**Background**

A public purchasing body for health laboratories is tendering for a benchtop delta robot labelling machine. Staff now peel small self-adhesive labels from rolls and press them by hand onto flat sample carriers. Labels end up crooked or on the wrong carrier. The machine is to find the carriers on a parts bed, take labels from a roll and press one on each.

**Goals**

- Apply at least 800 labels an hour, each turned to suit its carrier and placed within 0.5 mm.
- Serve a parts bed of 200 by 250 mm.
- Take labels 10 to 40 mm long on liners 18 to 28 mm wide.
- Rate the arms for a payload of 0.5 kg, so that other tools can be fitted later.
- Let a technician take out a faulty label supply with hand tools within 15 minutes.

**Constraints**

- Volume: 300 machines a year.
- Bench space, with arms moving and all knobs included: 420 mm wide, 850 mm deep, 850 mm high.
- Mass: at most 45 kg, for a two-person lift.
- Label rolls: 76.2 mm core, up to 200 mm outside diameter.
- Supply: 220 V AC through an IEC C14 inlet, at most 550 W; compressed air at 0.4 to 0.6 MPa through an 8 mm tube.
- Data: network, USB and digital signals.
- Dry indoor rooms, 10 to 35 °C.
- Electrical equipment to IEC 60204-1. One stop control must act on every powered motion.
- Each site adds its own guard; the machine must offer fixing points for it.

The maker is a machine builder with its own machining, sheet-metal, welding and assembly shops. It has regular suppliers of castings, mouldings, extrusions, springs, printed parts, electronics and surface finishes.

## Design

**What the bench and the labels ask**

At 800 labels an hour, each cycle may take 4.5 s. That covers looking at the bed, feeding, picking, checking the label from below, turning it and pressing it on. The moving parts must be light, but extreme speed isn't needed. The 420 mm width is the harder limit, because the platform overhangs the bed at both sides.

**A robot hung from an open C**

A linear delta needs columns around its field. Half the diagonal of a 200 by 250 bed is 160 mm and the platform adds about 47, so a ring of columns starts beyond 414 mm across. That leaves no width for the columns. I use three rotary arms under a top plate.

Front posts would have to clear a platform that comes about 170 mm from the centreline. I leave them out. Two 20 mm side frames, each a C with an 80 mm upright, carry the top plate on an 18 mm base, and the machine's body stays 290 mm wide. The price is an overhang: the robot's axis lies 36 mm ahead of the frames' upper limbs.

The feeder stands behind the bed. Beside it, its head of 65 mm (8 + 51 + 6) would bring about 360 mm of width to 425.

**How far the arms reach**

The upper arms are 123 mm and the forearms 231.5 mm between axes. With the nozzle on the bed and an arm at its lower limit of 95°, the wrist lies 175 mm below the elbow. The forearm then spans √(231.5² − 175²) = 151.5 mm sideways. Less an 8.3 mm offset, every point within 143 mm of the robot's axis can be reached. The front corners of the bed are 189 mm or more away. Longer arms would reach them but sweep further beyond the frame. About 60 mm of the allowed width is still free, so the arms must grow to cover the whole bed; their length, the torque it costs, and the forearms' clearance to the feeder at the bed's rear edge have to be worked out.

**Shoulder torque and speed**

Payload, platform and half the forearms come to about 0.7 kg. If one level arm carries it all, it needs 0.7 × 9.81 × 0.123 = 0.84 N m. The 100 W servo gives 0.32 N m, so direct drive fails. A flat 50:1 strain wave unit with its own crossed roller bearing is rated at 5.4 N m and 12 N m peak, and fits in the 26 mm between motor face and arm. The motor could give 16 N m through it, so the drive's torque limit is set to 0.24 N m at the motor, or 12 N m at the arm. The planned 600°/s takes 5000 rpm, above the motor's rated 3000 but below its 6000 maximum.

At 12 N m the elbow sees 12 / 0.123 = 98 N, shared by two forearms when they stand square to the arm. Each is a 7 mm tube of 7075 with a 1 mm wall. It buckles at π² × 71,700 × 87 / 231.5² = 1150 N. A solid rod would weigh twice as much for a third more bending stiffness.

Forks are bonded and pinned into the tubes. They turn on small flanged bearings in cross shafts, and each forearm comes off with two shoulder screws.

**Metering the liner**

Feeding with the take-up spindle alone won't do: its 26 mm drum grows as liner builds up, and so does the feed per turn. An 18 mm knurled roller meters the liner, driven by a stepper through equal gears. The spring pushes with (21 − 16.5) × 22.5 = 101 N at 12.5 mm from the rocker's pivot. At the pinch roller, 27 mm out, that gives 47 N.

The web brake takes about 5 N and the reel's drag up to 0.13 / 0.038 = 3.4 N. Before friction at the peel edge, the roller therefore needs 8.4 × 0.009 = 0.08 N m, against 0.4 N m rated. Two winders with slipping clutches take up liner and cover film. Flanges, collars and an edge guide adjust the lane from 15 to 31 mm.

**Letting go of a sticky label**

The liner turns sharply round a hardened 420 blade and the label runs on over a ribbed bed. The ribs touch the glue on 0.2 mm lands every 3 mm. It extends 50 mm past the peel edge, enough for a 40 mm label. The sensor under it slides from 7 to 19 mm past the edge.

The nozzle's 2.5 mm mouth at 0.8 bar holds 4.9 mm² × 0.08 = 0.39 N. A label weighs well under 0.01 N, but its glue also holds it on the ribs. That pull has to be measured with the buyer's labels before release, and the mouth widened if 0.39 N can't beat it. A 20 mm hollow-shaft stepper turns the nozzle, and a 3 mm spring stroke absorbs differences in part height. One camera sees the bed through the top plate and another sees the label from below. The second stands in the 36 mm gap between feeder and bed. Its light block is 44 mm long and would cut a notch into the bed, so the mount stands crosswise and the block is only 30 mm wide.

**Power, stop and air in the box on top**

Drives, supply, controller and ejector stand on the top plate, above the work. The stop button acts through a safety relay. It removes the servo drives' torque enable and brake supply, opens their contactor, and cuts 24 V to the nozzle and feeder drives: all seven motors. A held button releases the arm brakes so that a trapped hand can be freed. The filter regulator is outside, where its gauge and drain are in reach.

Motor leads rise through slots in the top plate. The nozzle's tube and two leads follow the first arm, clear of the top camera, and end in free loops. Feeder and label camera leads run down a side frame and under the base.

**Shapes for 300 a year**

This volume doesn't repay moulds or casting patterns. Base, top plate and bed are milled from 6061 plate. Side frames and feeder plates start as laser blanks, then are milled. Shoulder brackets are milled 6061; arms, forks and platform are milled 7075 for low moving mass. Inside corners are rounded for the cutter. Rollers, hubs and axles are turned. The hood is 1.5 mm DC01, cut and folded, with four separate panels and a lid. The gear guard is printed. Servos, reducers, bearings, cameras, drives and pneumatics are bought.

**Assembly and the feeder's way out**

Frames are dowelled and bolted to the base, then the top plate goes on. The feeder is built on its own plate, slides in from behind, and sits on two pins. Two M6 screws and one plug free it again. Each shoulder is finished on the bench and hung from the top plate. The box is wired while open all round; end panels, sides and lid follow.

**Check against the brief**

- Rate: the planned cycle adds up to 3.7 s, or 970 an hour. To be tested.
- Placement within 0.5 mm: to be tested. The forks have 0.1 mm of end play.
- Bed of 200 by 250 mm: missed. The fence takes 5 mm from two edges, so the plate is 205 by 255 mm and leaves 200 by 250 inside it. But about 12% of that, at the front corners, is out of reach and needs the longer arms.
- Labels and liners: met by the adjustment range; feeding and peeling to be tested.
- Payload of 0.5 kg: static torque at the shoulders met; full speed, and the load on the small nozzle motor's bearings, to be tested. The label nozzle itself can't lift this load.
- Feeder out in 15 minutes: to be tested. It needs free space behind the machine.
- Space: met as modelled, at about 360 wide, 740 deep and 772 high over the screw heads; to be checked again with the longer arms.
- Mass: about 40 kg estimated, to be weighed.
- Rolls: met, with a 76 mm hub and 200 mm flanges.
- Supply: C14 inlet and 8 mm air fitting, met. The 24 V loads (161 W) and three servos (300 W rated) leave 89 W for losses. But at 12 N m and 600°/s together, the servos give 3 × 12 × 10.47 = 377 W and leave only 12 W, too little for the losses. The controller must be given a limit on their combined power before release; input power and air range to be tested.
- Data ports: met, with one network, two USB and one signal socket at the rear.
- Room temperature: two fans are fitted; 10 and 35 °C to be tested.
- Stop on every powered motion: met in the circuit for all seven drive motors, while the cooling fans and the top camera's focus motor stay powered; IEC 60204-1 to be tested. The buyer is to be asked whether fans and focus motor may run on after a stop.
- Guard fixing points: met, four M4 threads in each frame.

The shoulders have no mechanical end stops, so the controller must keep the arms within range. If it fails, an arm can overrun and strike a hand, so each shoulder needs fixed stops at both ends of its range, worked out for a hit at full speed. Within that range only the site's guard keeps hands clear, so the machine mustn't run without it. The model that follows doesn't yet have these stops or the longer arms, and can't be released without them. The regulator's bowl must be drained by hand.

design.py (build123d, millimetres) builds the pieces and their assembly, and ends with product, the parts list, where each made piece names the folder of its shop programs. Its other words: bodies: what moves as one, the first standing still; joins: how the copies of a body hold; joints: a tree, each at 0 in the pose drawn; flexible: thin and springy; stops: copies that meet at the end of a range; loops: pins that close a linkage; couples: gears, screws, belts and cables; followers: pushed along until they touch; springs: their two ends; cables: drawn only; order: each copy with the way it comes from, and how far; show: about six seconds of the product at work; yearly: how many are made in a year; spec: the ratings, loads, sizes and flows of such a product; drives: what moves each axis; tools: tool points with their payload; tolerances: datums, sizes and fits that matter, by piece. Part 1 of 5:

FILE: design.py
"""Benchtop delta labelling machine: frame, control box, three-arm delta robot, reel feeder and table."""

import math
from collections import defaultdict
from contextlib import contextmanager

from build123d import *


# Frame. x runs from the rear of the base to the screen, y across, z up from the bench.
WIDTH, HEIGHT = 290, 770
HALF = WIDTH / 2
FOOT_D, FOOT_H, FOOT_STUD = 30, 25, 16
FEET = [(x, y) for x in (30, 310) for y in (-110, 110)]
BASE_L, BASE_T, BASE_R = 338, 18, 15
BASE_TOP = FOOT_H + BASE_T
FRAME_T, FRAME_TOP, UPRIGHT, LIMB, KNEE = 20, 532, 80, 240, 147
FRAME_Y = HALF - FRAME_T / 2
FRAME_SCREWS, FRAME_DOWELS = (20, 60, 140, 215), (100, 180)  # the rear dowel goes in a hole, the front one in a slot
FRAME_SLOTS = [((20, 439), (71, 508)), ((20, 392), (71, 461))]
GUARD_HOLES = [(x, z) for x in (11.5, 66.5) for z in (141, 241)]
STRAP_T, STRAP_SCREWS = 3, [(87, 455), (89, 515)]
TOP_T, AIR_WAY = 15, (68, 118, 109, HALF - FRAME_T)  # the air tubes pass the top plate beside the far frame
BASE_HOLES = [(x, y) for x in (268, 312) for y in (-130, 130)]
DECK_Z = FRAME_TOP + TOP_T

# Hood
SHEET, HOOD_L, BEVEL_Z, BEVEL_ANGLE, HOOD_GAP = 1.5, 350, 736, 30, 1.5
HOOD_LOW, HOOD_TOP, HOOD_IN = FRAME_TOP + 1, HEIGHT - SHEET, HALF - SHEET
SEAM, HEM, REAR_HEM = 0.3, 17, 120  # the end panels stand between the sides, and their hems reach under the top plate
HEM_REBATE = HOOD_LOW + SHEET - FRAME_TOP
BEVEL_X = HOOD_L - (HOOD_TOP - BEVEL_Z) * math.tan(math.radians(BEVEL_ANGLE))
FRONT_PATH = [(HOOD_L - HEM, HOOD_LOW), (HOOD_L, HOOD_LOW), (HOOD_L, BEVEL_Z), (BEVEL_X, HOOD_TOP), (300, HOOD_TOP)]
REAR_PATH = [(32, HOOD_TOP), (0, HOOD_TOP), (0, HOOD_LOW), (HEM, HOOD_LOW)]
FRONT_HEM_SCREWS, REAR_HEM_SCREWS = ([(x, y) for y in (-80, 80)] for x in (HOOD_L - 10.5, 10.5))
CLEAT_PATH, CLEAT_Y, CLEAT_END = [(0, 18), (0, 0), (33, 0)], 117, 16
CLEATS = {"Top cleat": (166, 230), "Foot cleat": (155, 196)}  # middle and screw pitch
CLEAT_SCREWS = {cleat: [(x + i * pitch / 2, j * CLEAT_Y) for i in (-1, 1) for j in (-1, 1)] for cleat, (x, pitch) in CLEATS.items()}
REAR_LID_SCREWS, FRONT_LID_SCREWS = [(22, 0)], [(311, 0), (313, -23), (313, 23)]
LID_SCREWS = CLEAT_SCREWS["Top cleat"] + REAR_LID_SCREWS + FRONT_LID_SCREWS
CLINCH = {3: (4.2, 6.3, 1.5), 4: (5.4, 7.9, 2)}  # self-clinching nuts: hole, body and height
CLINCH_HOLE = CLINCH[3][0]
VENTS, VENT_X, VENT_PITCH, VENT_RUN, VENT_W, VENT_ROWS = 17, 57, 10, 28.5, 2.5, (686.5, 579.5)
FANS, FAN_S, FAN_T, FAN_PITCH, FAN_FLANGE = [(109, -55), (109, 55)], 80, 25, 71.5, 4  # 80 mm fan
FAN_BORE, FAN_HUB = 76.4, 35
FAN_HOLES = [(i * FAN_PITCH / 2, j * FAN_PITCH / 2) for i in (-1, 1) for j in (-1, 1)]
SCREEN_Z, BEZEL, DISPLAY, SCREEN_WINDOW, BEZEL_T, SCREEN_DEEP = 637, (263, 170), (217, 136), (240, 148), 2.5, 23
GLASS_Z, GLASS_ROOM = (1, BEZEL_T - 0.4), 1.2  # the glass lies in a rubber gasket
SCREEN_STUDS = [(i * 126.5, j * 60) for i in (-1, 1) for j in (-1, 1)]
LAMP_Y, LAMP_L, LAMP_W = 80, 42, 11
PORT_Z, PORT_WINDOW, PORT_PLATE = 590, (218, 54), (244, 78)
PORT_SCREWS = [(i * 50, j * 32.5) for i in (-1, 1) for j in (-1, 1)] + [(-115.5, 0), (115.5, 0)]
SOCKETS = {"USB socket": ((93.5, 77), 7, 15, 28, 0), "Video socket": ((61,), 7, 18, 28, 0), "Network socket": ((41,), 13, 17, 28, 0),
           "Signal socket": ((7,), 9, 26, 33, 90)}  # places along y, nose width and length, screw pitch, turn
INLET_Y, INLET_CUT, INLET_PITCH, INLET_T, INLET_MOUTH = -45, (27.5, 32), 40, 3, 5  # IEC 60320 C14
INLET_DEEP, INLET_TABS, SOCKET_DEEP, STOP_DEEP, SWITCH_DEEP = 24, [(-7, 3), (7, 3), (0, 7)], 22, 47, 36
AIR_Y, AIR_THREAD, AIR_DEEP, AIR_TURN = -88, 14, 20, -35
CONTROLS_Z, STOP_X, SWITCHES = 729, 298, {"Mains switch": 110, "Brake release button": 200, "Reset button": 245}  # in the far side
STOP_THREAD, SWITCH_THREAD, JACK_X = 22, 19, 165
REAR_EARTH, LID_EARTH, FRONT_EARTH, PORT_EARTH, CLEAT_EARTH = (105, 670), (52, 0), (312, -110), (22, 16), 18
TOP_EARTHS = [((28, 60), 90), ((33, 116), 180), ((280, -126), 0)]  # with the way that each tag points

# Delta robot. At a shoulder x points outward, y up, and z along the axis from the motor to the arm.
DELTA_X, DELTA_Y, SHOULDER_Z = 276, 6, 453.5
ARM_WAYS, ARM_POSE = (210, 330, 90), (25, 0, 25)
ARM_UP, ARM_DOWN = 35, 95  # degrees from level
SHOULDER_R, UPPER_ARM, FOREARM, WRIST_R, PAIR = 48, 123, 231.5, 29, 56
BRACKET_Z, BRACKET_HALF, BRACKET_RISER, MITRE = (-15, 1), 39.5, 12, 30
BRACKET_TOP, BRACKET_MID = FRAME_TOP - SHOULDER_Z, sum(BRACKET_Z) / 2
BRACKET_HEEL = -SHOULDER_R + 2  # where the mitre meets the arm's face
BRACKET_SCREWS, BRACKET_DOWELS = (-35, 3), (-24, -8)
REDUCER_D, REDUCER_Z, REDUCER_PCD, OUTPUT_PCD, OUTPUT_BORE, RATIO = 70, (-16, -4), 64, 43, 30, 50  # flat strain wave unit, size 14
OUTPUT_R, O_RING, MOTOR_O_RING, O_RING_GROOVE = 24.5, (52, 1.5), (34, 1.5), 1.15
ADAPTER_D, ADAPTER_T, MOTOR_Z = 75, 8, -24
ADAPTER_RIM, RIM_ROOM = 3.8, (ADAPTER_D + 0.4, 3)  # the rim centres the motor on the reducer, and runs into the bracket
SERVO_S, SERVO_L, SERVO_FLANGE, SERVO_PILOT, SERVO_PCD, SERVO_SHAFT, SERVO_REACH = 40, 90, 5, 30, 46, 8, 25  # 40 mm servo flange
POWER_STUB, ENCODER_STUB = (-4, 54, -18), (-7, 46, -69)
GENERATOR_Z, GENERATOR_BORE, GENERATOR_PCD = (-15, -10.5), 11, 17
SHAFT_END, INPUT_FLANGE, INPUT_FLOOR = MOTOR_Z + SERVO_REACH, (23, 6), 2  # the input hub's floor lies on the shaft's end, and sets the wave generator's depth
KEY_Z = GENERATOR_Z[1] + INPUT_FLANGE[1] / 2
ARM_Z, ARM_HUB, BOSS = (2, 9), 55, 18
ARM_POCKETS = [(33, 54), (56.5, 79), (81.5, 106)]
FLAG_R, FLAG_T, FLAG_SPAN = 37, 1.5, (10, 75)
HOME_SCREWS, HOME_EAR = [(-7, 44), (7, 44)], 2.5
SHAFT_D, SHAFT_BEARING, SHAFT_FLANGE, KEEPER_OFF = 8, (8, 12, 3.5), (13.6, 0.8), 5.9
RING_WIRE, RING_GROOVE, TONGUE, TONGUE_FROM = 0.8, (7.2, 1), 3.5, 17  # ring and groove to DIN 7993 A8
RING_Z = BOSS / 2 + SHAFT_FLANGE[1]
PIN_D, PIN_L, PIN_THREAD, PIN_BEARING, PIN_FLANGE, PIN_PROUD = 2, 8, 1.6, (2, 5, 2.3), (6.1, 0.6), 0.3
FORK_W, FORK_T, FORK_L, FORK_THROAT, SPIGOT_L, ROD_PIN = 10.5, 8, 15.5, 9.5, 10, 5
FORK_GAP, FORK_SWING = TONGUE + 2 * (PIN_FLANGE[1] + PIN_PROUD) + 0.1, 50
TUBE_D, TUBE_WALL = 7, 1
TUBE_L = FOREARM - 2 * FORK_L
PLATFORM_HUB, PLATFORM_FLOOR, PLATFORM_CHAMFER = 39, -6.5, 2.5
TURN_S, TURN_L, TURN_PITCH, TURN_PILOT, TURN_SEAT = 20, 24, 16, 15, 18.5  # NEMA 8 flange
TURN_HOLES = [(i * TURN_PITCH / 2, j * TURN_PITCH / 2) for i in (-1, 1) for j in (-1, 1)]
TURN_HOME_SCREWS, TURN_FLAG_T = [(-15, -7), (-15, 7)], 0.5
HOLDER_Z, HOLDER_D, HOLDER_SPLIT, HOLDER_SCREWS = (-28, -11.5), 13, -20, ((-15, 2.5), (-25.7, 4))  # set screws: height, radius of their tips
TIP_Z, TIP_TRAVEL, ELBOW_WAY, ELBOW_Z, ELBOW_MOUTH = -54, 3, 27, 53, 19
TIP_SEAT, TIP_COLLAR, TIP_ROOF = -40, -38.5, -30
P_CLIP_SCREW, P_CLIP_REACH, P_CLIP_BORE, P_CLIP_W, P_CLIP_T = (0, 14), 7.5, 5, 6, 1  # it holds the nozzle's two leads on the platform

# Table and cameras
TABLE_X, TABLE_W, TABLE_Z, TABLE_T, FENCE_H, FENCE_W = (216, 421), 255, 94, 8, 2, 5  # 200 by 250 inside the fence
TABLE_GRID = [(267 + 30 * i, 30 * j) for i in range(5) for j in range(-3, 4)]
POSTS, POST_D, TABLE_SPARE = [(268, -107), (268, 107)], 14, 231
STAND_X, STAND_FOOT, STAND_TOP, STAND_SCREWS, STAND_SEAT = (-24, -10), 11, 104, (-14, 14), 4  # from the label camera's axis; the mount's x is the machine's y
LABEL_CAMERA_X, LABEL_CAMERA_Z, LABEL_CAMERA_SCREWS = 198, (79, 102), (83, 91)
LIGHT_T, LIGHT_W, LIGHT_SCREWS = 10, 30, [(-19, -4.2), (-19, 4.2)]
CAMERA, CAMERA_S, CAMERA_TILT, CAMERA_BORE, LENS, CAMERA_SCREWS = (311, 114, 541), 29, 15, 36, (28, -4.5, 18), (23, 41)  # clear of the shoulders
CAMERA_PATH, CAMERA_BRACKET_Y, CAMERA_FEET, CAMERA_AIM = [(0, 44), (0, 0), (24, 0)], (110, 136), (116, 130), 5

# Inside the box. The chassis is a wall along x with a wing at each end. The drives and the rail face the near side,
# the supply the far side, and controller, mains filter and earth bar the rear.
CHASSIS_X, WALL_Y, CHASSIS_H, CHASSIS_T, CHASSIS_LIPS = (63, 323), 58, 193, 2, (26, 12)  # a foot and a top lip stiffen the wall
CHASSIS_FEET, FOOT_SCREW, ARCH = (84, 142, 200), 17, (219, -76, 45)  # the front corner stands clear of the shoulders' screws and leads
WING_TIP, WING_FOOT, WING_TOES, WING_SCREW = -122, 19, (-106, -80), 12
DRIVE_X, DRIVE_Z, DRIVE, DRIVE_PITCH, DRIVE_EARTH = (92, 142, 192), 645, (40, 150, 130), 164, (-8, -66)  # 10 apart, and with 70 in front for plugs and leads
DRIVE_PLUGS, PLUG_H = {"mains": (60, 26, 16), "safety": (43, 26, 10), "bus": (27, 26, 14), "brake": (10, 26, 10), "motor": (-14, 14, 24), "encoder": (-44, 10, 18)}, 25  # height, width and length of each
SUPPLY_AT, SUPPLY, SUPPLY_STEP, SUPPLY_THREAD = (192, 660), (215, 115, 30), (17, 17), 4  # with 40 for wires behind its terminals
SUPPLY_SCREWS, SUPPLY_WAYS = [(i * 75, j * 25) for i in (-1, 1) for j in (-1, 1)], [9.5 * k - 49.75 for k in range(9)]
RAIL_AT, RAIL_L, RAIL_PITCH, RAIL_H = (268, SUPPLY_AT[1]), 100, 80, 7.5  # 55 or more stay free above and below its modules
MODULES, MODULE_STEP = {"Safety relay": (233, 22.5, 99, 114.5), "Contactor": (270, 45, 77, 95), "Nozzle driver": (307, 23, 90, 70)}, 25  # x, width, height, depth
FUSES_AT, FUSES, FUSES_PITCH, FUSE_WAYS = (-98, 680), (40, 76, 30), 84, [12 * k - 30 for k in range(6)]
CONTROLLER_AT, CONTROLLER, CONTROLLER_PITCH = (-10, 680), (127, 82, 47), 94
FILTER_AT, FILTER, FILTER_PITCH, FILTER_TABS = (-98, 680), (44, 44, 29), 61, [(-13, 20), (13, 20), (-13, 9)]  # live, neutral, earth
EARTH_BAR_AT, EARTH_BAR, EARTH_BAR_PITCH, EARTH_WAYS = (5, 564), (94, 10, 7), 84, [8 * k - 32 for k in range(9)]
EJECTOR_AT, EJECTOR_PITCH, EJECTOR_PORT, EJECTOR_INLET, SILENCER_D = (190, 104), 58, 13, (-27, 9, 22), 12
REGULATOR_AT, REGULATOR_PITCH, REGULATOR_OFF, REGULATOR_PORTS = (30, 345), 38, 19, (19, 16)  # outside, on the far frame
BOARD_L, BOARD_W, BOARD_T, BOARD_R, BOARD_AT, STANDOFF = 84, 48, 1.6, 2, (258, -85), 8
BOARD_HOLES = [(i * (BOARD_L / 2 - 4), j * (BOARD_W / 2 - 4)) for i in (-1, 1) for j in (-1, 1)]
BOARD_OUTPUTS, BOARD_INPUTS = [(-24 + 12 * k, 18) for k in range(4)], [(-28 + 11 * k, -18) for k in range(5)]
BOARD_POWER, BOARD_BUS, BOARD_ONWARD = (26, 18), (27, -18), (33, 5.25)
XH_HEADER, PH_HEADER = 7, 6  # heights of the JST sockets; the bus has the smaller series, so that no sensor's plug fits it
LOOM_HOLE, LOOM_D, NOZZLE_WAY, NOZZLE_D, MOTOR_WAY, MOTOR_WAY_W = (30, -108), 20, (30, 22), 14, [(-4, -41), (-40, -41)], 16
MOTOR_SEAL, HOME_WAY = [((POWER_STUB[0], POWER_STUB[2] + MOTOR_Z), 6), ((-26, -41), 4)], 8
LOOM_WAYS, BASE_LOOM, BASE_WAYS, BASE_WAY_D = [(-5.5, 5), (0.5, 3.5)], (62, -112), [(62, 70), (LABEL_CAMERA_X, 0)], 14
AIR_TUBES = [(80, 117), (106, 117)]  # where the supply goes down to the filter, and the dry air comes up
# The nozzle's tube, motor lead and sensor lead follow the first arm, which is outside the top camera's field.
NOZZLE_LEADS = [((4, -3.8), 4), ((-0.2, -5), 3), ((-3.1, -3.3), 2)]  # place beside the forearm, and diameter
NOZZLE_SEAL, ARM_LEADS, ARM_TIE, ROD_TIES = [(0, 3), (3, -1.5), (-1.5, -3.5)], (18.5, 14.8, 12), 75, (55, 105)

# Feeder. On the spine x and y are the machine's x and z, and z runs from the spine's face to the near cheek.
SPINE_Y, SPINE_T, HEAD_W, CHEEK_T, SPINE_LEAN = 25, 8, 51, 6, 9
HEAD_TOP, HEAD_FRONT, HEAD_NOSE, HEAD_STEP, ENTRY_TOP, DECK_REAR = 164, 166, 180, 130, 171.5, -18
SHOE_X, SHOE_TOP, SPINE_LOW = (-70, 174), 68, 55
SHOE_PINS, SHOE_SCREWS = (10, 160), [(10, 47), (138, 47)]  # the rear pin goes in a hole, the front one in a slot
LUG_X, LUG_Y, LUG_TOP = (0, 150), 56, SPINE_LOW - 0.5  # the shoe reaches under the spine, and is screwed down on the far side
SHOE_SIDE, SHOE_DOWELS = [(x, 61) for x in (-50, 39, 97, 155)], [(70, 61), (125, 61)]
ENTRY_SIDE, FRONT_SIDE, LINER_BAR = [(-26, 163), (-12, 153)], [(161.5, 136), (165, 90)], (7, 150)
CHEEK_SIDE, CHUTE_SIDE = [(-57, 52)] + SHOE_SIDE[1:], [(100, 143), (122, 146)]
SPINE_SCREWS, CHEEK_SCREWS = (own + ENTRY_SIDE + FRONT_SIDE + [LINER_BAR] for own in (SHOE_SIDE + CHUTE_SIDE, CHEEK_SIDE))
STEPPER_AT, STEPPER_S, STEPPER_L, STEPPER_PITCH = (67, 97.5), 42, 53, 31  # NEMA 17 flange
STEPPER_HOLES = [(STEPPER_AT[0] + i * STEPPER_PITCH / 2, STEPPER_AT[1] + j * STEPPER_PITCH / 2) for i in (-1, 1) for j in (-1, 1)]
MODULE, TEETH, BACKLASH, GEAR_FACE, GEAR_HUB, GEAR_Z = 1, 39, 0.08, 5, 7, -10
ROLLER_AT, ROLLER_D, PINCH_D, PINCH_SQUEEZE = (STEPPER_AT[0], STEPPER_AT[1] + MODULE * TEETH), 18, 12, 0.1
PINCH_AT = (ROLLER_AT[0], ROLLER_AT[1] + (ROLLER_D + PINCH_D) / 2 - PINCH_SQUEEZE)
ROCKER_AT, ROCKER_Y, ROCKER_TAIL, ROCKER_PRONGS, ROCKER_LIFT = (40, 155), (147.5, 159.5), 152.2, 20, 7
NIP_SPRING, NIP_SPRING_X, NIP_SPRING_Y = (1.6, 10, 21), 52.5, (152, 168.5)  # wire, outside and free length: 100 N, and 47 N at the nip
CAM_AT, CAM_D, CAM_FLAT, CAM_JOURNAL, CAM_SEAT, CAM_TURN = (22, 156), 12, 3, 10, 8, 90
LEVER_T, LEVER_L, LEVER_Z, LEVER_STOP = 3, 44, -SPINE_T - 0.2, 10.5
LEVER_PIN = tuple(c + way * LEVER_STOP * math.sqrt(0.5) for c, way in zip(CAM_AT, (1, -1)))
CHUTE_NOSE, CHUTE_BACK, CHUTE_LOW = (73, 145.3), 128, 138.5
ROLLER_BEARING, ROLLER_FLANGE, END_FLOAT = (6, 13, 5), (15, 1.1), 0.2  # F686ZZ
WEB_Z = (27, 42)  # the lane of the 15 mm web, from the roll to the peel edge
WEB_Y = SPINE_Y - sum(WEB_Z) / 2
WEB_WIDEST = 31  # the near edge of the lane is fixed; flange, collars and edge guide are set to the other
GUARD_SCREWS = [(STEPPER_AT[0] + i * 30, STEPPER_AT[1] + MODULE * TEETH / 2 + 10) for i in (-1, 1)]
DECK_T, PEEL_X, CHANNEL, BED_X = 8, 123, 0.6, (124.5, 173)
DECK_EDGES = (SPINE_Y - HEAD_W - CHEEK_T, SPINE_Y + SPINE_T)
EDGE_Y = (SPINE_Y - HEAD_W - CHEEK_T / 2, SPINE_Y + SPINE_T / 2)
CLAMP_X, FINGER_X, BED_SCREW_X, CLAMP_L, CLAMP_T, FINGER_T, PRESSER_T = (-2, 56, 98), 117, (134, 154), 18, 4, 3, 1.5
CLAMP_W, WEB_FLOOR, EDGE_GUIDE_T, EDGE_GUIDE_W = 8, DECK_T - CHANNEL, 0.5, 6
MAGNET, MAGNETS = (6, 3), [(x, y) for x in (20, 77) for y in (-23, 26)]
LEAF_T, LEAF_W, LEAF_FREE, LEAF_X, LEAF_SCREWS = 0.4, 12, 8, (39, 50, 78, 84), [(44, WEB_Y - 3), (44, WEB_Y + 3)]
RIB_PITCH, RIB_LAND = 3, 0.2
BED_T, BED_RAMP = WEB_FLOOR - 0.4, (2, 0.7)  # the ribs lie 0.4 under the peel edge, and begin with a ramp of this length and fall
GROOVES, GROOVE_DEEP = [WEB_Y + (k + 0.5) * RIB_PITCH for k in range(-3, 10)], (RIB_PITCH - RIB_LAND) / 2
BLADE_X, BLADE_T, BLADE_Y, BLADE_ANGLE, BLADE_LAND, BLADE_SCREWS = 88, 3, (SPINE_Y - WEB_Z[1], 21), 20, 0.4, [(95, -9), (95, 13)]
CHANNEL_Y = (BLADE_Y[0] - 0.2, BLADE_Y[1] + 0.2)
SENSOR_Y, SENSOR_Z, FRONT_BACK, NOSE_HOLES = (-10, 10), 144, 157, [(115, 17), (126, 17)]
SENSOR_EYE, SENSOR_TRAVEL, SENSOR_SHELF, SENSOR_H = (PEEL_X + 7, WEB_Y + RIB_PITCH / 2), 12, 161, 8
SENSOR_SCREWS = [(SENSOR_EYE[0] + 6, SENSOR_EYE[1] + y) for y in (-8, 8)]
DRIVER_X, DRIVER_H, DRIVER_SCREWS, SPARE_HOLES = (-76, 16), 24, [(-58, 0), (-2, 0)], [(-53, 96), (12, 96)]
FEEDER_SOCKET, FEEDER_SOCKET_PITCH, SOCKET_WAY, SPINE_WAYS = (-10, 56), 22, -30, [(26, 84), (140, 112)]
GUIDES, GUIDE_D, GUIDE_BORE, GUIDE_Z, GUIDE_BEARING = [(-81, 383), (-89, 176), (-65, 117)], 18, 10.5, (2.5, 53.5), (8, 12, 3.5)
REEL_AT, REEL_D, REEL_T, CORE_D, HUB_Z, REEL_BEARING = (-175, 280), 200, 3, 76, (1.8, 45), (10, 19, 5)  # label roll with a 76.2 core
REEL_SEATS, REEL_AXLE_L, REEL_TRACK, FELT = (10, 27), 42, 0.5, (40, 70, 2)  # the shoulders of the bearings
BRAKE_SPRING, BRAKE_FITTED = (1.1, 12.6, 20), 12  # 16 N, and 0.13 N m on the felt; the nut sets it
PLUNGER_L, PLUNGER_BALL, PLUNGER_STROKE, PLUNGER_Z, PLUNGER_WAYS = 14, 3.5, 1, 37, (60, 180)
FACE_D, FACE_T, FACE_PCD, LOCK_D, LOCK_T, LOCK_PCD, LOCK_PLAY, REEL_TURN = 73, 8, 50, 96, 6, 86, 0.4, 25
REEL_FACE, CAP_Z, CAP_FLOOR = HUB_Z[1] + FACE_T, REEL_SEATS[1] + REEL_BEARING[2] + BRAKE_FITTED, 3
WINDERS, WINDER_PITCH, DRUM_D, DRUM_Z, ARBOR_D, SPRING_Z = [(-139, 95), (-146, 471)], 20, 26, (3, 50), 10, 32
ARBOR_Z, ARBOR_END, WINDER_PILOT, WINDER_L = (0.7, 6.7), 39, 12, 60
CLUTCH, CLUTCH_Z = (13, 20, 1), ARBOR_Z[1] + 1  # the friction washer and the arbor's collar lie inside the drum's skirt
BUSH, BUSH_FLANGE, SHIM, CLUTCH_FITTED = (ARBOR_D, 12, 7), (18, 1), (ARBOR_D, 16, 1), 11
CLUTCH_SPRINGS = {"Liner clutch spring": (1, 13, 23), "Film clutch spring": (0.6, 12.5, 24)}  # the drums slip at 0.065 and 0.011 N m
DRUM_FLOOR, DRUM_GROOVE, GROOVE_END, DRUM_HOLES = SPRING_Z - SHIM[2] - BUSH_FLANGE[1], (3, 2), 10, (25, 40)
CLASP_D, CLASP_Z, CLASP_BEND, CLASP_FREE, CLASP_NOTCH, FILM_SCREW_WAY = 2.5, (11, 57), 5, 2, 3.4, -45
CLASP_R = DRUM_D / 2 - DRUM_GROOVE[1] + CLASP_D / 2 - 0.1
FILM_D, FILM_T, FILM_COLLAR, FILM_PCD = 121, 2, 6, 37
COVER_AT, COVER_D, COVER_T, COVER_PITCH = (-180, 95), 60, 2, 67
SPINE_REAR, SPINE_KNEE, SPINE_TOP, HAND_SLOT, HAND_CHAMFER = -268, 190, 514, (-262, -231, 51, 154, 6.5), 1
CASE_UP, CASE_W, CASE_L, CASE_T, CASE_LID, LID_T, LID_SKIN = 181, 59, 112, 23.5, 101, 6, 1.5
CASE_FOOT, CASE_FEET, CASE_LID_SCREWS, CASE_BOARD = 3, (30, 90), [(5, 6), (54, 6)], (CASE_W / 2, 54, 4.5)
CASE_WALL, GROMMET, GROMMET_WAYS = 3.5, (25, 91, 12.5), [(30, 3), (42, 3), (59, 2), (79, 5), (87, 3)]  # notch and leads
GROMMET_Z, CASE_RIM = 17, CASE_T - LID_T
HINGES, HINGE_HOLES, HINGE_T = (12.5, 46.5), [(i * 6, j * 7) for i in (-1, 1) for j in (-1, 1)], 2

# Threads and their holes
PITCH = {1.6: 0.35, 2: 0.4, 2.5: 0.45, 3: 0.5, 4: 0.7, 5: 0.8, 6: 1, 8: 1.25}
CORE = {1.6: 1.25, 2: 1.6, 2.5: 2.05, 3: 2.5, 4: 3.3, 5: 4.2, 6: 5, 8: 6.8}
CLEAR = {2: 2.4, 2.5: 2.9, 3: 3.4, 4: 4.5, 5: 5.5, 6: 6.6}
COUNTERBORE = {3: 6.2, 4: 7.8, 5: 9.5, 6: 11}
POINT = math.tan(math.radians(20))  # of a 140 degree drill
PLAY, TIGHT, PIN_HOLE = 0.05, 0.01, 5.02
SHAFT_SEAT, PIN_SEAT, ROLLER_SEAT = (round(bearing[1] - TIGHT, 2) for bearing in (SHAFT_BEARING, PIN_BEARING, ROLLER_BEARING))  # reamed
X, Y, Z = Vector(1, 0, 0), Vector(0, 1, 0), Vector(0, 0, 1)


# Sketches and features

def polar(r, angle):
    return r * math.cos(math.radians(angle)), r * math.sin(math.radians(angle))


def circle_of(pcd, count, start=0):
    return [polar(pcd / 2, start + 360 * k / count) for k in range(count)]


def bend(before, p, after, radius):
    """Start, middle and end of the arc that rounds the corner p."""
    a, b = (before - p).normalized(), (after - p).normalized()
    half = math.radians(a.get_angle(b)) / 2
    return (p + a * radius / math.tan(half), p + (a + b).normalized() * (radius / math.sin(half) - radius), p + b * radius / math.tan(half)) if radius else (p,)


def linked(bends):
    """The arcs of these corners and the lines between them."""
    edges = []
    for last, this in zip(bends, bends[1:]):
        if (last[-1] - this[0]).length > 1e-6:
            edges.append(Edge.make_line(last[-1], this[0]))
        if len(this) == 3:
            edges.append(Edge.make_three_point_arc(*this))
    return Wire(edges)


def outline(*corners):
    """A closed sketch through (x, y), or (x, y, radius) where the corner is rounded."""
    points = [Vector(c[0], c[1]) for c in corners]
    bends = [bend(points[k - 1], points[k], points[(k + 1) % len(points)], c[2] if len(c) > 2 else 0) for k, c in enumerate(corners)]
    return Face(linked(bends[-1:] + bends))


def rect(x0, x1, y0, y1, r=0):
    return outline((x0, y0, r), (x1, y0, r), (x1, y1, r), (x0, y1, r))


def centred(w, h, r=0, at=(0, 0)):
    return rect(at[0] - w / 2, at[0] + w / 2, at[1] - h / 2, at[1] + h / 2, r)


def disc(d, at=(0, 0)):
    return Face(Wire.make_circle(d / 2, Plane((*at, 0))))


def hexagon(across):
    return outline(*circle_of(across / math.cos(math.pi / 6), 6))


def octagon(side, corner):
    a, b = side / 2, side / 2 - corner
    return outline((a, b), (b, a), (-b, a), (-a, b), (-a, -b), (-b, -a), (b, -a), (a, -b))


def slot(a, b, w):
    a, b = Vector(*a), Vector(*b)
    along = (b - a).normalized() * w / 2
    side = Z.cross(along)
    return Face(Wire([Edge.make_line(a - side, b - side), Edge.make_three_point_arc(b - side, b + along, b + side),
                      Edge.make_line(b + side, a + side), Edge.make_three_point_arc(a + side, a - along, a - side)]))


def band(circles, gap=0):
    """The outline of a strap drawn round these (centre, diameter) circles, taken counter-clockwise."""
    rounds = [(Vector(*at), d / 2 + gap) for at, d in circles]
    normals = [(b - a).normalized().rotate(Axis.Z, -math.degrees(math.acos((r - s) / (b - a).length))) for (a, r), (b, s) in zip(rounds, rounds[1:] + rounds[:1])]
    arcs = [(at + m * r, at + (n - m).cross(Z).normalized() * r, at + n * r) for (at, r), m, n in zip(rounds, normals[-1:] + normals, normals)]
    return Face(linked(arcs[-1:] + arcs))


def sector(r0, r1, a0, a1, r=0):
    """A window between two radii and two angles."""
    inner, outer = ([Vector(*polar(radius, a)) for a in (a0, (a0 + a1) / 2, a1)] for radius in (r0, r1))
    face = Face(Wire([Edge.make_line(inner[0], outer[0]), Edge.make_three_point_arc(*outer), Edge.make_line(outer[2], inner[2]), Edge.make_three_point_arc(*inner[::-1])]))
    return face.fillet_2d(r, face.vertices()) if r else face


def pad(sketch, z0, z1, on=Plane.XY, mode=Mode.ADD):
    """Extrudes one sketch, or several, from z0 to z1 above a plane."""
    faces = [face.moved(on.offset(z0).location) for face in (sketch if isinstance(sketch, list) else [sketch])]
    extrude(faces, amount=z1 - z0, dir=on.z_dir, mode=mode)


def cut(sketch, z0, z1, on=Plane.XY):
    pad(sketch, z0, z1, on, Mode.SUBTRACT)


def turn(*profile, mode=Mode.ADD):
    """Revolves (radius, z) corners about z."""
    revolve(outline(*profile).moved(Plane.XZ.location), Axis.Z, mode=mode)


def elbow(start, corner, end, d, radius, mode=Mode.ADD):
    """A round lead or passage with one bend."""
    a, p, b = Vector(start), Vector(corner), Vector(end)
    add(Solid.sweep(disc(d).moved(facing(a, p - a)), linked([(a,), bend(a, p, b, radius), (b,)])), mode=mode)


def facing(point, way, x=None):
    """A place whose z points that way."""
    return Plane(point, x_dir=x, z_dir=way).location


def level(points, z):
    return [(*p, z) for p in points]


def sink(points, way, profile):
    """Cuts a round hole of this (radius, depth) profile into the face that looks that way."""
    tool = Solid.revolve(outline((0, 0), *[(r, -deep) for r, deep in profile], (0, -profile[-1][1]) if profile[-1][0] else (0, -profile[-1][1] / 2)).moved(Plane.XZ.location), 360, Axis.Z)
    add([tool.moved(facing(p, way)) for p in points], mode=Mode.SUBTRACT)


def holes(points, way, d, depth, blind=False, lead=0):
    """Drilled or reamed holes; a blind one ends in the drill's point."""
    mouth = [(d / 2 + lead, 0), (d / 2, lead)] if lead else [(d / 2, 0)]
    sink(points, way, mouth + ([(d / 2, depth + 1), (0, depth + 1 + d / 2 * POINT)] if blind else [(d / 2, depth)]))


def tapped(points, way, size, depth):
    """Blind threads, with the core hole three pitches deeper."""
    core, deep = CORE[size] / 2, depth + 3 * PITCH[size]
    sink(points, way, [(size / 2, 0), (size / 2, depth), (core, depth), (core, deep), (0, deep + core * POINT)])


def counterbored(points, way, size, seat, depth):
    sink(points, way, [(COUNTERBORE[size] / 2, 0), (COUNTERBORE[size] / 2, seat), (CLEAR[size] / 2, seat), (CLEAR[size] / 2, depth)])


def countersunk(points, way, size, depth):
    sink(points, way, [(1.12 * size, 0), (CLEAR[size] / 2, 1.12 * size - CLEAR[size] / 2), (CLEAR[size] / 2, depth)])


def folded(path, t, radius=None):
    """The section of a sheet that lies to the left of the path; its inner bend radius is t unless one is given."""
    points, radius = [Vector(*p) for p in path], radius or t
    lefts = [Z.cross((b - a).normalized()) for a, b in zip(points, points[1:])]
    pairs = list(zip(lefts[:1] + lefts, lefts + lefts[-1:]))
    radii = [(0, 0) if a is b else (radius + t, radius) if a.cross(b).Z > 0 else (radius, radius + t) for a, b in pairs]
    other = [p + (a + b) * t / (1 + a.dot(b)) for p, (a, b) in zip(points, pairs)]
    return outline(*[(p.X, p.Y, r) for p, (r, _) in zip(points, radii)], *[(p.X, p.Y, r) for p, (_, r) in zip(other, radii)][::-1])


def upright(y):
    """A plane along the machine: its x and y are the machine's x and z, and its z looks toward the near side."""
    return Plane.XZ.offset(-y)


SHOULDERS = [Plane((DELTA_X + u.X * SHOULDER_R, DELTA_Y + u.Y * SHOULDER_R, SHOULDER_Z), x_dir=u, z_dir=u.cross(Z)) for u in (Vector(*polar(1, a)) for a in ARM_WAYS)]
BEVEL = Plane(((HOOD_L + BEVEL_X) / 2, (BEVEL_Z + HOOD_TOP) / 2, 0), x_dir=Z, z_dir=Vector(*polar(1, BEVEL_ANGLE)))
CASE = Plane((SPINE_REAR + CASE_UP * math.sin(math.radians(SPINE_LEAN)), SPINE_Y, SPINE_KNEE + CASE_UP * math.cos(math.radians(SPINE_LEAN))),
             x_dir=-Y, z_dir=(-math.cos(math.radians(SPINE_LEAN)), 0, math.sin(math.radians(SPINE_LEAN))))


def over_shoulders(x, z):
    """Where a point of each shoulder lies in plan."""
    return [tuple(s.from_local_coords((x, 0, z)))[:2] for s in SHOULDERS]


def beside(at, pitch, angle=0):
    """Two holes about a centre."""
    return [(at[0] + x, at[1] + y) for x, y in circle_of(pitch, 2, angle)]


# Frame

DOWEL_HOLES = [(FRAME_DOWELS[0], y) for y in (-FRAME_Y, FRAME_Y)]
DOWEL_SLOTS = [slot(*beside((FRAME_DOWELS[1], y), 3), PIN_HOLE) for _, y in DOWEL_HOLES]


def make_base_plate():
    with BuildPart() as base:
        pad(outline((0, -HALF), (BASE_L, -HALF, BASE_R), (BASE_L, HALF, BASE_R), (0, HALF)), 0, BASE_T)
        holes(level(FEET, BASE_T), Z, 8, BASE_T)
        holes(level(BASE_HOLES, BASE_T), Z, CLEAR[4], BASE_T)
        holes([(56, -50, BASE_T)], Z, 9, BASE_T)
        cut([disc(LOOM_D, BASE_LOOM)] + [disc(BASE_WAY_D, p) for p in BASE_WAYS], 0, BASE_T)  # the leads to the feeder and the label camera run under the base
        counterbored([(x, y, 0) for x in FRAME_SCREWS for y in (-FRAME_Y, FRAME_Y)], -Z, 6, 9, BASE_T)
        holes(level(SHOE_SCREWS, BASE_T), Z, 6, BASE_T)
        holes([(x, 0, BASE_T) for x in SHOE_PINS], Z, 5 - TIGHT, 9, blind=True, lead=0.3)
        counterbored(level(POSTS, 0), -Z, 5, 8, BASE_T)
        holes(level(DOWEL_HOLES, BASE_T), Z, 5, 8, blind=True, lead=0.3)
        cut(DOWEL_SLOTS, BASE_T - 8, BASE_T)
        tapped([(LABEL_CAMERA_X + x, sum(STAND_X) / 2, BASE_T) for x in STAND_SCREWS], Z, 4, 10)
    return base.part


def make_side_frame(inner=0, threads=()):
    """inner: the height of the face that looks into the machine. threads: more of them in the outer face."""
    way, mid = (Z if inner else -Z), FRAME_T / 2
    with BuildPart() as frame:
        pad(outline((0, BASE_TOP), (LIMB, BASE_TOP), (LIMB, 69, 12), (KNEE, 69, 12), (UPRIGHT, 94, 12), (UPRIGHT, 424, 12), (KNEE, 508, 12), (LIMB, 508, 12),
                    (LIMB, FRAME_TOP), (0, FRAME_TOP)), 0, FRAME_T)
        cut([slot(a, b, 12) for a, b in FRAME_SLOTS] + [slot((39, 151), (39, 239), 13)], 0, FRAME_T)
        tapped(level([*GUARD_HOLES, *threads], FRAME_T - inner), -way, 4, 10)
        tapped(level(STRAP_SCREWS, inner), way, 3, 8)
        tapped([(65, 328, inner)], way, 4, 8)
        for edge, out in ((BASE_TOP, -Y), (FRAME_TOP, Y)):
            tapped([(x, edge, mid) for x in FRAME_SCREWS], out, 6, 14)
            holes([(x, edge, mid) for x in FRAME_DOWELS], out, 5, 9, blind=True, lead=0.3)
    return frame.part


def make_near_frame():
    return make_side_frame(0)


def make_far_frame():
    return make_side_frame(FRAME_T, REGULATOR_BOLTS)


def make_cable_strap():
    with BuildPart() as strap:
        pad(outline((76, 383), (UPRIGHT, 383), (99, 409, 3), (99, FRAME_TOP - 1), (76, FRAME_TOP - 1)), 0, STRAP_T)
        cut([slot((85, 413), (85, 423), 8), rect(88, 95, 474, 490, 1)], 0, STRAP_T)
        holes(level(STRAP_SCREWS, STRAP_T), Z, CLEAR[3], STRAP_T)
    return strap.part


def make_top_plate():
    edge = SHEET + HOOD_GAP
    with BuildPart() as top:
        pad(rect(edge, HOOD_L - edge, edge - HALF, HALF - edge, 2), 0, TOP_T)
        cut([rect(HOOD_L - HEM - 2, HOOD_L, -HALF, HALF), rect(-20, HEM + 2, -REAR_HEM - 4, REAR_HEM + 4, 6.5)], 0, HEM_REBATE)
        cut([slot(a, b, MOTOR_WAY_W) for a, b in zip(*(over_shoulders(*end) for end in MOTOR_WAY))], 0, TOP_T)
        cut([disc(CAMERA_BORE, CAMERA[:2]), disc(LOOM_D, LOOM_HOLE), disc(NOZZLE_D, over_shoulders(*NOZZLE_WAY)[0]), disc(SILENCER_D + 2, (EJECTOR_AT[0] + EJECTOR_PORT, EJECTOR_AT[1]))], 0, TOP_T)
        cut(rect(*AIR_WAY, 3.2), 0, TOP_T)
        cut(slot(*ELBOW_ROOM, ELBOW_POCKET[0]), 0, ELBOW_POCKET[1])  # clears the first elbow and its leads at the top of its range
        holes(level(over_shoulders(0, HOME_WAY), TOP_T), Z, 7, TOP_T)
        counterbored([(x, y, TOP_T) for x in FRAME_SCREWS for y in (-FRAME_Y, FRAME_Y)], Z, 6, 7, TOP_T)
        counterbored([(*p, TOP_T) for x in BRACKET_SCREWS for p in over_shoulders(x, BRACKET_MID)], Z, 5, 6, TOP_T)
        counterbored(level(CLEAT_SCREWS["Foot cleat"], 0), -Z, 3, 4, TOP_T)
        holes(level(DOWEL_HOLES, 0), -Z, 5, 8, blind=True, lead=0.3)
        cut(DOWEL_SLOTS, 0, 8)
        holes([(*p, 0) for x in BRACKET_DOWELS for p in over_shoulders(x, BRACKET_MID)], -Z, 4, TOP_T, lead=0.3)
        tapped(level(FRONT_HEM_SCREWS + REAR_HEM_SCREWS, HEM_REBATE), -Z, 4, 8)
        tapped(level(CHASSIS_BOLTS + CAMERA_BOLTS + EJECTOR_BOLTS + [at for at, _ in TOP_EARTHS], TOP_T), Z, 4, 9)
        tapped([(BOARD_AT[0] + x, BOARD_AT[1] + y, TOP_T) for x, y in BOARD_HOLES], Z, 3, 8)
    return top.part


ELBOW_ROOM, ELBOW_POCKET = [over_shoulders(polar(UPPER_ARM, ARM_UP)[0], z)[0] for z in (0, ARM_LEADS[1])], (40, 9)
CHASSIS_BOLTS = [(x, WALL_Y + FOOT_SCREW) for x in CHASSIS_FEET] + [(x + way * WING_SCREW, sum(WING_TOES) / 2) for x, way in zip(CHASSIS_X, (1, -1))]
CAMERA_BOLTS = [(CAMERA[0] - CAMERA_S / 2 - 16, y) for y in CAMERA_FEET]
SIGHT = Plane(CAMERA, x_dir=X, z_dir=(0, *polar(1, 90 - CAMERA_TILT)))  # the camera looks along its -z, at the middle of the table
EJECTOR_BOLTS, REGULATOR_BOLTS = beside(EJECTOR_AT, EJECTOR_PITCH), beside((REGULATOR_AT[0], REGULATOR_AT[1] - 20), REGULATOR_PITCH)


# Hood: four panels that come off one by one. Each side has two welded cleats, and slides off sideways.

def make_side_panel(openings=()):
    with BuildPart() as panel:
        pad(outline((0, HOOD_LOW), FRONT_PATH[1], (*FRONT_PATH[2], 2 * SHEET), (*FRONT_PATH[3], 2 * SHEET), (0, HOOD_TOP, 2 * SHEET)), 0, SHEET)
        cut([slot((x, z), (x + VENT_RUN, z + way * VENT_RUN), VENT_W) for x in (VENT_X + k * VENT_PITCH for k in range(VENTS)) for z, way in zip(VENT_ROWS, (-1, 1))], 0, SHEET)
        for d, x in openings:
            cut(disc(d, (x, CONTROLS_Z)), 0, SHEET)
    return panel.part


def make_near_panel():
    return make_side_panel()


def make_far_panel():
    return make_side_panel([(STOP_THREAD + 0.4, STOP_X), (DC_PANEL_SOCKET_NECK + 0.3, JACK_X)] + [(SWITCH_THREAD + 0.3, x) for x in SWITCHES.values()])


def make_front_panel():
    front = Plane((HOOD_L, SCREEN_Z, 0), x_dir=-Z, z_dir=X)
    with BuildPart() as panel:
        pad(folded(FRONT_PATH, SHEET), SEAM - HOOD_IN, HOOD_IN - SEAM)
        cut(centred(16, 16, 4, (HOOD_L - HEM, -over_shoulders(*MOTOR_WAY[0])[1][1])), -HOOD_LOW - SHEET, -HOOD_LOW, Plane.XZ)  # a motor's lead passes
        holes([(x, HOOD_LOW, -y) for x, y in FRONT_HEM_SCREWS], -Y, CLEAR[4], SHEET)
        holes([(FRONT_EARTH[0], HOOD_TOP, -FRONT_EARTH[1])], Y, 4, SHEET)
        cut([centred(*SCREEN_WINDOW, 3)] + [disc(CLEAR[3], p) for p in SCREEN_STUDS], -SHEET, 0, front)
        cut([slot(*beside((y, 0), LAMP_L - LAMP_W), LAMP_W) for y in (-LAMP_Y, LAMP_Y)], -SHEET, 0, BEVEL)
        holes([(x, HOOD_TOP, -y) for x, y in FRONT_LID_SCREWS], Y, CLINCH_HOLE, SHEET)
    return panel.part


def make_rear_panel():
    rear = Plane((0, PORT_Z, 0), x_dir=Z, z_dir=-X)
    with BuildPart() as panel:
        pad(folded(REAR_PATH[:-1], SHEET), SEAM - HOOD_IN, HOOD_IN - SEAM)
        cut(rect(0, SHEET, HOOD_LOW, HOOD_LOW + 3 * SHEET), -REAR_HEM - SHEET, REAR_HEM + SHEET)  # the hem lies between the frames
        pad(folded(REAR_PATH, SHEET), -REAR_HEM, REAR_HEM)
        holes([(x, HOOD_LOW, -y) for x, y in REAR_HEM_SCREWS], -Y, CLEAR[4], SHEET)
        cut([centred(*PORT_WINDOW, 10)] + [disc(CLEAR[3], p) for p in PORT_SCREWS], -SHEET, 0, rear)
        holes([(0, REAR_EARTH[1], -REAR_EARTH[0])], -X, 4, SHEET)
        holes([(x, HOOD_TOP, -y) for x, y in REAR_LID_SCREWS], Y, CLINCH_HOLE, SHEET)
    return panel.part


def make_cleat(name, studs=(), notches=()):
    pitch = CLEATS[name][1]
    with BuildPart() as cleat:
        pad(folded(CLEAT_PATH, SHEET), -pitch / 2 - CLEAT_END, pitch / 2 + CLEAT_END)
        holes([(HOOD_IN - CLEAT_Y, 0, k * pitch / 2) for k in (-1, 1)], -Y, CLINCH_HOLE, SHEET)
        for x in studs:
            holes([(x, 0, 0)], -Y, 4, SHEET)
        for notch in notches:
            cut(notch, -SHEET, 0, Plane.XZ)
    return cleat.part


def make_top_cleat():
    return make_cleat("Top cleat")


def make_foot_cleat():
    """It is notched for the air tubes, at both ends so that it fits either side."""
    (x0, x1, _, y1), middle = AIR_WAY, CLEATS["Foot cleat"][0]
    return make_cleat("Foot cleat", [CLEAT_EARTH], [rect(HOOD_IN - y1, HOOD_IN, way * (middle - x0), way * (middle - x1), 2) for way in (-1, 1)])


def make_lid():
    with BuildPart() as lid:
        pad(rect(0, BEVEL_X - 1, -HALF, HALF, 1), 0, SHEET)
        for x, y in FANS:
            grille = [sector(r, r + 4.7, a + math.degrees(2.5 / r), a + 90 - math.degrees(2.5 / r), 1) for r in (12.5, 19.5, 26.5, 33.5) for a in (45, 135, 225, 315)]
            cut(grille + [disc(CLEAR[4], p) for p in FAN_HOLES], 0, SHEET, Plane((x, y, 0)))
        holes(level(LID_SCREWS, SHEET), Z, CLEAR[3], SHEET)
        holes([(*LID_EARTH, SHEET)], Z, 4, SHEET)
    return lid.part


SOCKET_SCREWS = [p for ys, _, _, pitch, angle in SOCKETS.values() for y in ys for p in beside((-y, 0), pitch, 90 + angle)]
INLET_SCREWS = beside((-INLET_Y, 0), INLET_PITCH, 90)


def make_port_plate():
    with BuildPart() as plate:
        pad(centred(*PORT_PLATE, 5), -SHEET, 0)
        cut([centred(*((h, w) if angle else (w, h)), 1, (-y, 0)) for ys, w, h, _, angle in SOCKETS.values() for y in ys], -SHEET, 0)
        cut([centred(*INLET_CUT[::-1], 2, (-INLET_Y, 0)), disc(AIR_THREAD + 0.3, (-AIR_Y, 0)), disc(4, PORT_EARTH)], -SHEET, 0)
        holes(level(SOCKET_SCREWS, 0), Z, CLEAR[3], SHEET)
        holes(level(PORT_SCREWS + INLET_SCREWS, 0), Z, CLINCH_HOLE, SHEET)
    return plate.part

def make_chassis():
    """Its x and y are the machine's, and it stands on z = 0."""
    t, (rear, front), back, (foot, lip), (arch_x, arch_y, arch_h) = CHASSIS_T, CHASSIS_X, WALL_Y + CHASSIS_T, CHASSIS_LIPS, ARCH
    above = lambda places: [(u, z - DECK_Z) for u, z in places]
    with BuildPart() as chassis:
        pad(folded([(front, WING_TIP), (front, back), (rear, back), (rear, WING_TIP)], t), 3 * t, CHASSIS_H - 3 * t)
        pad(folded([(WALL_Y + lip, CHASSIS_H), (WALL_Y, CHASSIS_H), (WALL_Y, 3 * t)], t), rear + 3 * t, front - 3 * t, Plane.YZ)
        pad(folded([(WALL_Y, arch_h), (WALL_Y, 0), (WALL_Y + foot, 0)], t), rear + 3 * t, arch_x, Plane.YZ)
        for path in ([(rear, arch_h), (rear, 0), (rear + WING_FOOT, 0)], [(front - WING_FOOT, 0), (front, 0), (front, arch_h)]):
            pad(folded(path, t), -WING_TOES[1], -WING_TOES[0], Plane.XZ)
        cut(rect(arch_x, front, arch_y, back), 0, arch_h)
        holes(level(CHASSIS_BOLTS, t), Z, CLEAR[4], t)
        for places, d in ((DRIVE_BOLTS, CLINCH[4][0]), (RAIL_STUDS, 4), (SUPPLY_BOLTS, CLEAR[4])):
            holes([(x, WALL_Y, z) for x, z in above(places)], -Y, d, t)
        for x, way, places in ((rear, -X, CONTROLLER_BOLTS + FILTER_BOLTS + EARTH_BAR_BOLTS), (front, X, FUSE_BOLTS)):
            holes([(x, y, z) for y, z in above(places)], way, CLINCH[4][0], t)
    return chassis.part


DRIVE_BOLTS = [p for x in DRIVE_X for p in beside((x, DRIVE_Z), DRIVE_PITCH, 90)]
SUPPLY_BOLTS, RAIL_STUDS = [(SUPPLY_AT[0] + x, SUPPLY_AT[1] + z) for x, z in SUPPLY_SCREWS], beside(RAIL_AT, RAIL_PITCH)
FUSE_BOLTS, CONTROLLER_BOLTS, FILTER_BOLTS = (beside(at, pitch, 90) for at, pitch in ((FUSES_AT, FUSES_PITCH), (CONTROLLER_AT, CONTROLLER_PITCH), (FILTER_AT, FILTER_PITCH)))
EARTH_BAR_BOLTS = beside(EARTH_BAR_AT, EARTH_BAR_PITCH)


def make_camera_bracket():
    """The camera swings about the lower screw, to be aimed. Its x points rearward, and its z is the machine's y."""
    pivot = SIGHT.from_local_coords((0, 0, CAMERA_SCREWS[0]))
    face, reach = Plane((0, pivot.Z - DECK_Z, pivot.Y), x_dir=Y, z_dir=X), CAMERA_SCREWS[1] - CAMERA_SCREWS[0]
    with BuildPart() as bracket:
        pad(folded(CAMERA_PATH, CHASSIS_T), *CAMERA_BRACKET_Y)
        holes([(CAMERA[0] - CAMERA_S / 2 - x, 0, y) for x, y in CAMERA_BOLTS], -Y, CLEAR[4], CHASSIS_T)
        cut([disc(CLEAR[3]), slot(*(polar(reach, CAMERA_TILT + a) for a in (-CAMERA_AIM, CAMERA_AIM)), CLEAR[3])], 0, CHASSIS_T, face)
    return bracket.part


def make_io_board():
    """24 V board with four switched outputs, five sensor inputs, an RS-485 port and a fused socket onward."""
    with BuildPart() as board:
        pad(centred(BOARD_L, BOARD_W, BOARD_R), 0, BOARD_T)
        holes(level(BOARD_HOLES, BOARD_T), Z, 3.2, BOARD_T)
    return board.part


# Delta robot

def make_shoulder_bracket():
    """Three of these meet at their mitres like the sails of a pinwheel."""
    low, high = BRACKET_Z
    toe, step = BRACKET_HEEL - (high - low) * math.tan(math.radians(MITRE)), low + RIM_ROOM[1]
    with BuildPart() as bracket:
        pad(outline((toe + 0.5, -BRACKET_HALF), (21, -BRACKET_HALF, 8), (BRACKET_HALF, -21, 8), (BRACKET_HALF, 41, 8), (BRACKET_RISER, 41, 3.5),
                    (BRACKET_RISER, BRACKET_TOP), (toe + 0.5, BRACKET_TOP)), low, high)
        cut(outline((toe, low), (BRACKET_HEEL, high), (toe, high)), -BRACKET_TOP, BRACKET_HALF, Plane.XZ)
        turn((0, low), (RIM_ROOM[0] / 2, low), (RIM_ROOM[0] / 2, step), (REDUCER_D / 2 + 0.5, step), (REDUCER_D / 2, step + 0.5), (REDUCER_D / 2, REDUCER_Z[1]), (28, REDUCER_Z[1]),
             (28, high), (0, high), mode=Mode.SUBTRACT)
        holes(level(circle_of(REDUCER_PCD, 8), high), Z, 3, high - REDUCER_Z[1])
        tapped(level(HOME_SCREWS, high), Z, 3, 7)
        tapped([(x, BRACKET_TOP, BRACKET_MID) for x in BRACKET_SCREWS], Y, 5, 13)
        holes([(x, BRACKET_TOP, BRACKET_MID) for x in BRACKET_DOWELS], Y, 4, 6, blind=True, lead=0.3)
    return bracket.part


def make_motor_adapter():
    rim, pilot = ADAPTER_T + ADAPTER_RIM, SERVO_PILOT / 2
    with BuildPart() as adapter:
        turn((pilot + 0.5, 0), (ADAPTER_D / 2 - 0.5, 0), (ADAPTER_D / 2, 0.5), (ADAPTER_D / 2, rim), (REDUCER_D / 2 + 0.3, rim), (REDUCER_D / 2, rim - 0.3),
             (REDUCER_D / 2, ADAPTER_T), (pilot, ADAPTER_T), (pilot, 0.5))
        counterbored(level(circle_of(REDUCER_PCD, 4, 22.5), 0), -Z, 3, 3.5, ADAPTER_T)
        sink(level(circle_of(REDUCER_PCD, 8), ADAPTER_T), Z, [(2.9, 0), (2.9, 3.3), (CLEAR[3] / 2, 3.3), (CLEAR[3] / 2, ADAPTER_T)])  # room for the reducer's screws
        holes(level(circle_of(SERVO_PCD, 2, 135), 0), -Z, 4, ADAPTER_T)
        cut(disc(MOTOR_O_RING[0] + 4) - disc(MOTOR_O_RING[0] - 0.2), 0, O_RING_GROOVE)
    return adapter.part


GENERATOR_SCREWS, INPUT_FACE = circle_of(GENERATOR_PCD, 4, 45), GENERATOR_Z[1] + INPUT_FLANGE[1]


def make_input_hub():
    """It carries the wave generator on a pilot. A screw draws its floor onto the end of the motor's shaft, and a set screw on the flat takes the torque."""
    (low, seat), r, bore, flange, top = GENERATOR_Z, (GENERATOR_BORE - TIGHT) / 2, SERVO_SHAFT / 2, INPUT_FLANGE[0] / 2, SHAFT_END + INPUT_FLOOR
    with BuildPart() as hub:
        turn((bore + 0.5, low), (r - 0.3, low), (r, low + 0.3), (r, seat), (flange, seat), (flange, INPUT_FACE), (r, INPUT_FACE), (r, top - 0.5), (r - 0.5, top),
             (CLEAR[3] / 2, top), (CLEAR[3] / 2, SHAFT_END), (bore, SHAFT_END), (bore, low + 0.5))
        holes(level(GENERATOR_SCREWS, INPUT_FACE), Z, CLEAR[3], INPUT_FLANGE[1])
        holes([(flange, 0, KEY_Z)], X, 3, flange)
    return hub.part


def arm_belly(x):
    """The underside of the upper arm, which tapers from the hub to the tip."""
    return -BOSS / 2 - 6.5 * (UPPER_ARM - BOSS / 2 - x) / (UPPER_ARM - BOSS / 2 - 25)


KEEPERS = [(k * KEEPER_OFF, -k * KEEPER_OFF) for k in (-1, 1)]
ARM_BLEND = 4


def make_upper_arm():
    (inner, outer), half, wall = ARM_Z, BOSS / 2, 2
    neck, end = UPPER_ARM - half, UPPER_ARM + half
    with BuildPart() as arm:
        with BuildSketch(Plane.XY.offset(inner)) as blade:
            Circle(ARM_HUB / 2)
            add(outline((0, arm_belly(0)), (neck, -half), (end, -half, 4), (end, half, 4), (0, half)))
            fillet(blade.vertices().filter_by(lambda v: 15 < v.X < ARM_HUB / 2), 6.5)
        extrude(amount=outer - inner)
        pad(outline((neck, -half), (end, -half, 4), (end, half, 4), (neck, half)), -half, inner)
        fillet(arm.edges().filter_by(Axis.Y).filter_by(lambda e: abs(e.center().X - neck) + abs(e.center().Z - inner) < 0.01), ARM_BLEND)
        pad(sector(ARM_HUB / 2 - 1, FLAG_R, *FLAG_SPAN), outer - FLAG_T, outer)
        turn((0, inner), (0, 0.5), (OUTPUT_BORE / 2 - 0.31, 0.5), (OUTPUT_BORE / 2 - 0.01, 0.8), (OUTPUT_BORE / 2 - 0.01, inner))
        cut(disc(GENERATOR_BORE + 3), 0, SHAFT_END + INPUT_FLOOR + 2.5)  # room for the input hub and its screw
        cut([outline((a, arm_belly(a) + wall, 2.2), (b, arm_belly(b) + wall, 2.2), (b, half - wall, 2.2), (a, half - wall, 2.2)) for a, b in ARM_POCKETS], inner, outer - wall)
        holes(level(circle_of(OUTPUT_PCD, 12, 15), outer), Z, CLEAR[3], outer - inner)
        holes([(UPPER_ARM, 0, half)], Z, SHAFT_SEAT, BOSS, lead=0.3)
        holes([(UPPER_ARM, 0, -half)], -Z, SHAFT_SEAT, 1, lead=0.3)
        for way in (1, -1):
            tapped([(UPPER_ARM + x, -y, way * half) for x, y in KEEPERS], Z * way, 2, 5)
    return arm.part


def make_cross_shaft():
    r, end, (root, wide) = SHAFT_D / 2, PAIR / 2 + SHAFT_D / 2, RING_GROOVE
    groove = RING_Z + RING_WIRE / 2
    half = [(r, groove), (r - PLAY, groove), (r - PLAY, end, r - 0.5), (0, end)]
    with BuildPart() as shaft:
        turn(*half, *[(c[0], -c[1], *c[2:]) for c in half[::-1]])
        with Locations((0, 0, -groove), (0, 0, groove)):
            Torus((root + wide) / 2, wide / 2, mode=Mode.SUBTRACT)
        for z0, z1 in ((TONGUE_FROM, end), (-end, -TONGUE_FROM)):
            cut([rect(TONGUE / 2, r, -r, r), rect(-r, -TONGUE / 2, -r, r)], z0, z1)
        for way in (X, -X):
            holes([way * TONGUE / 2 + Z * k * PAIR / 2 for k in (-1, 1)], way, PIN_SEAT, TONGUE / 2, lead=0.2)
    return shaft.part


def make_rod_fork():
    """The shoulder screw passes one cheek and screws into the other."""
    spigot, end, gap, tip = TUBE_D / 2 - TUBE_WALL - PLAY / 2, FORK_L + SPIGOT_L, FORK_GAP / 2, -FORK_T / 2
    with BuildPart() as fork:
        pad(outline((-FORK_T / 2, tip, FORK_T / 2), (FORK_T / 2, tip, FORK_T / 2), (FORK_T / 2, FORK_L), (-FORK_T / 2, FORK_L)), -FORK_W / 2, FORK_W / 2, Plane.YZ)
        turn((0, FORK_L), (spigot, FORK_L), (spigot, end - 0.3), (spigot - 0.3, end), (0, end))
        cut([slot((0, -FORK_T), (0, FORK_THROAT), FORK_GAP), outline((-gap - 0.5, tip), (gap + 0.5, tip), (gap, tip + 1.5), (-gap, tip + 1.5))], -FORK_T / 2, FORK_T / 2, Plane.XZ)
        holes([(FORK_W / 2, 0, 0)], X, PIN_D, FORK_W / 2, lead=0.2)
        holes([(0, 0, 0)], X, PIN_THREAD, FORK_W / 2)
        holes([(FORK_W / 2, 0, FORK_L + ROD_PIN)], X, 1.5, FORK_W)
    return fork.part


def make_forearm_tube():
    with BuildPart() as tube:
        turn((TUBE_D / 2 - TUBE_WALL, 0), (TUBE_D / 2, 0), (TUBE_D / 2, TUBE_L), (TUBE_D / 2 - TUBE_WALL, TUBE_L))
        holes([(TUBE_D / 2, 0, z) for z in (ROD_PIN, TUBE_L - ROD_PIN)], X, 1.5, TUBE_D)
    return tube.part


WRISTS = [Plane(s.x_dir * WRIST_R, x_dir=s.x_dir, z_dir=s.z_dir) for s in SHOULDERS]
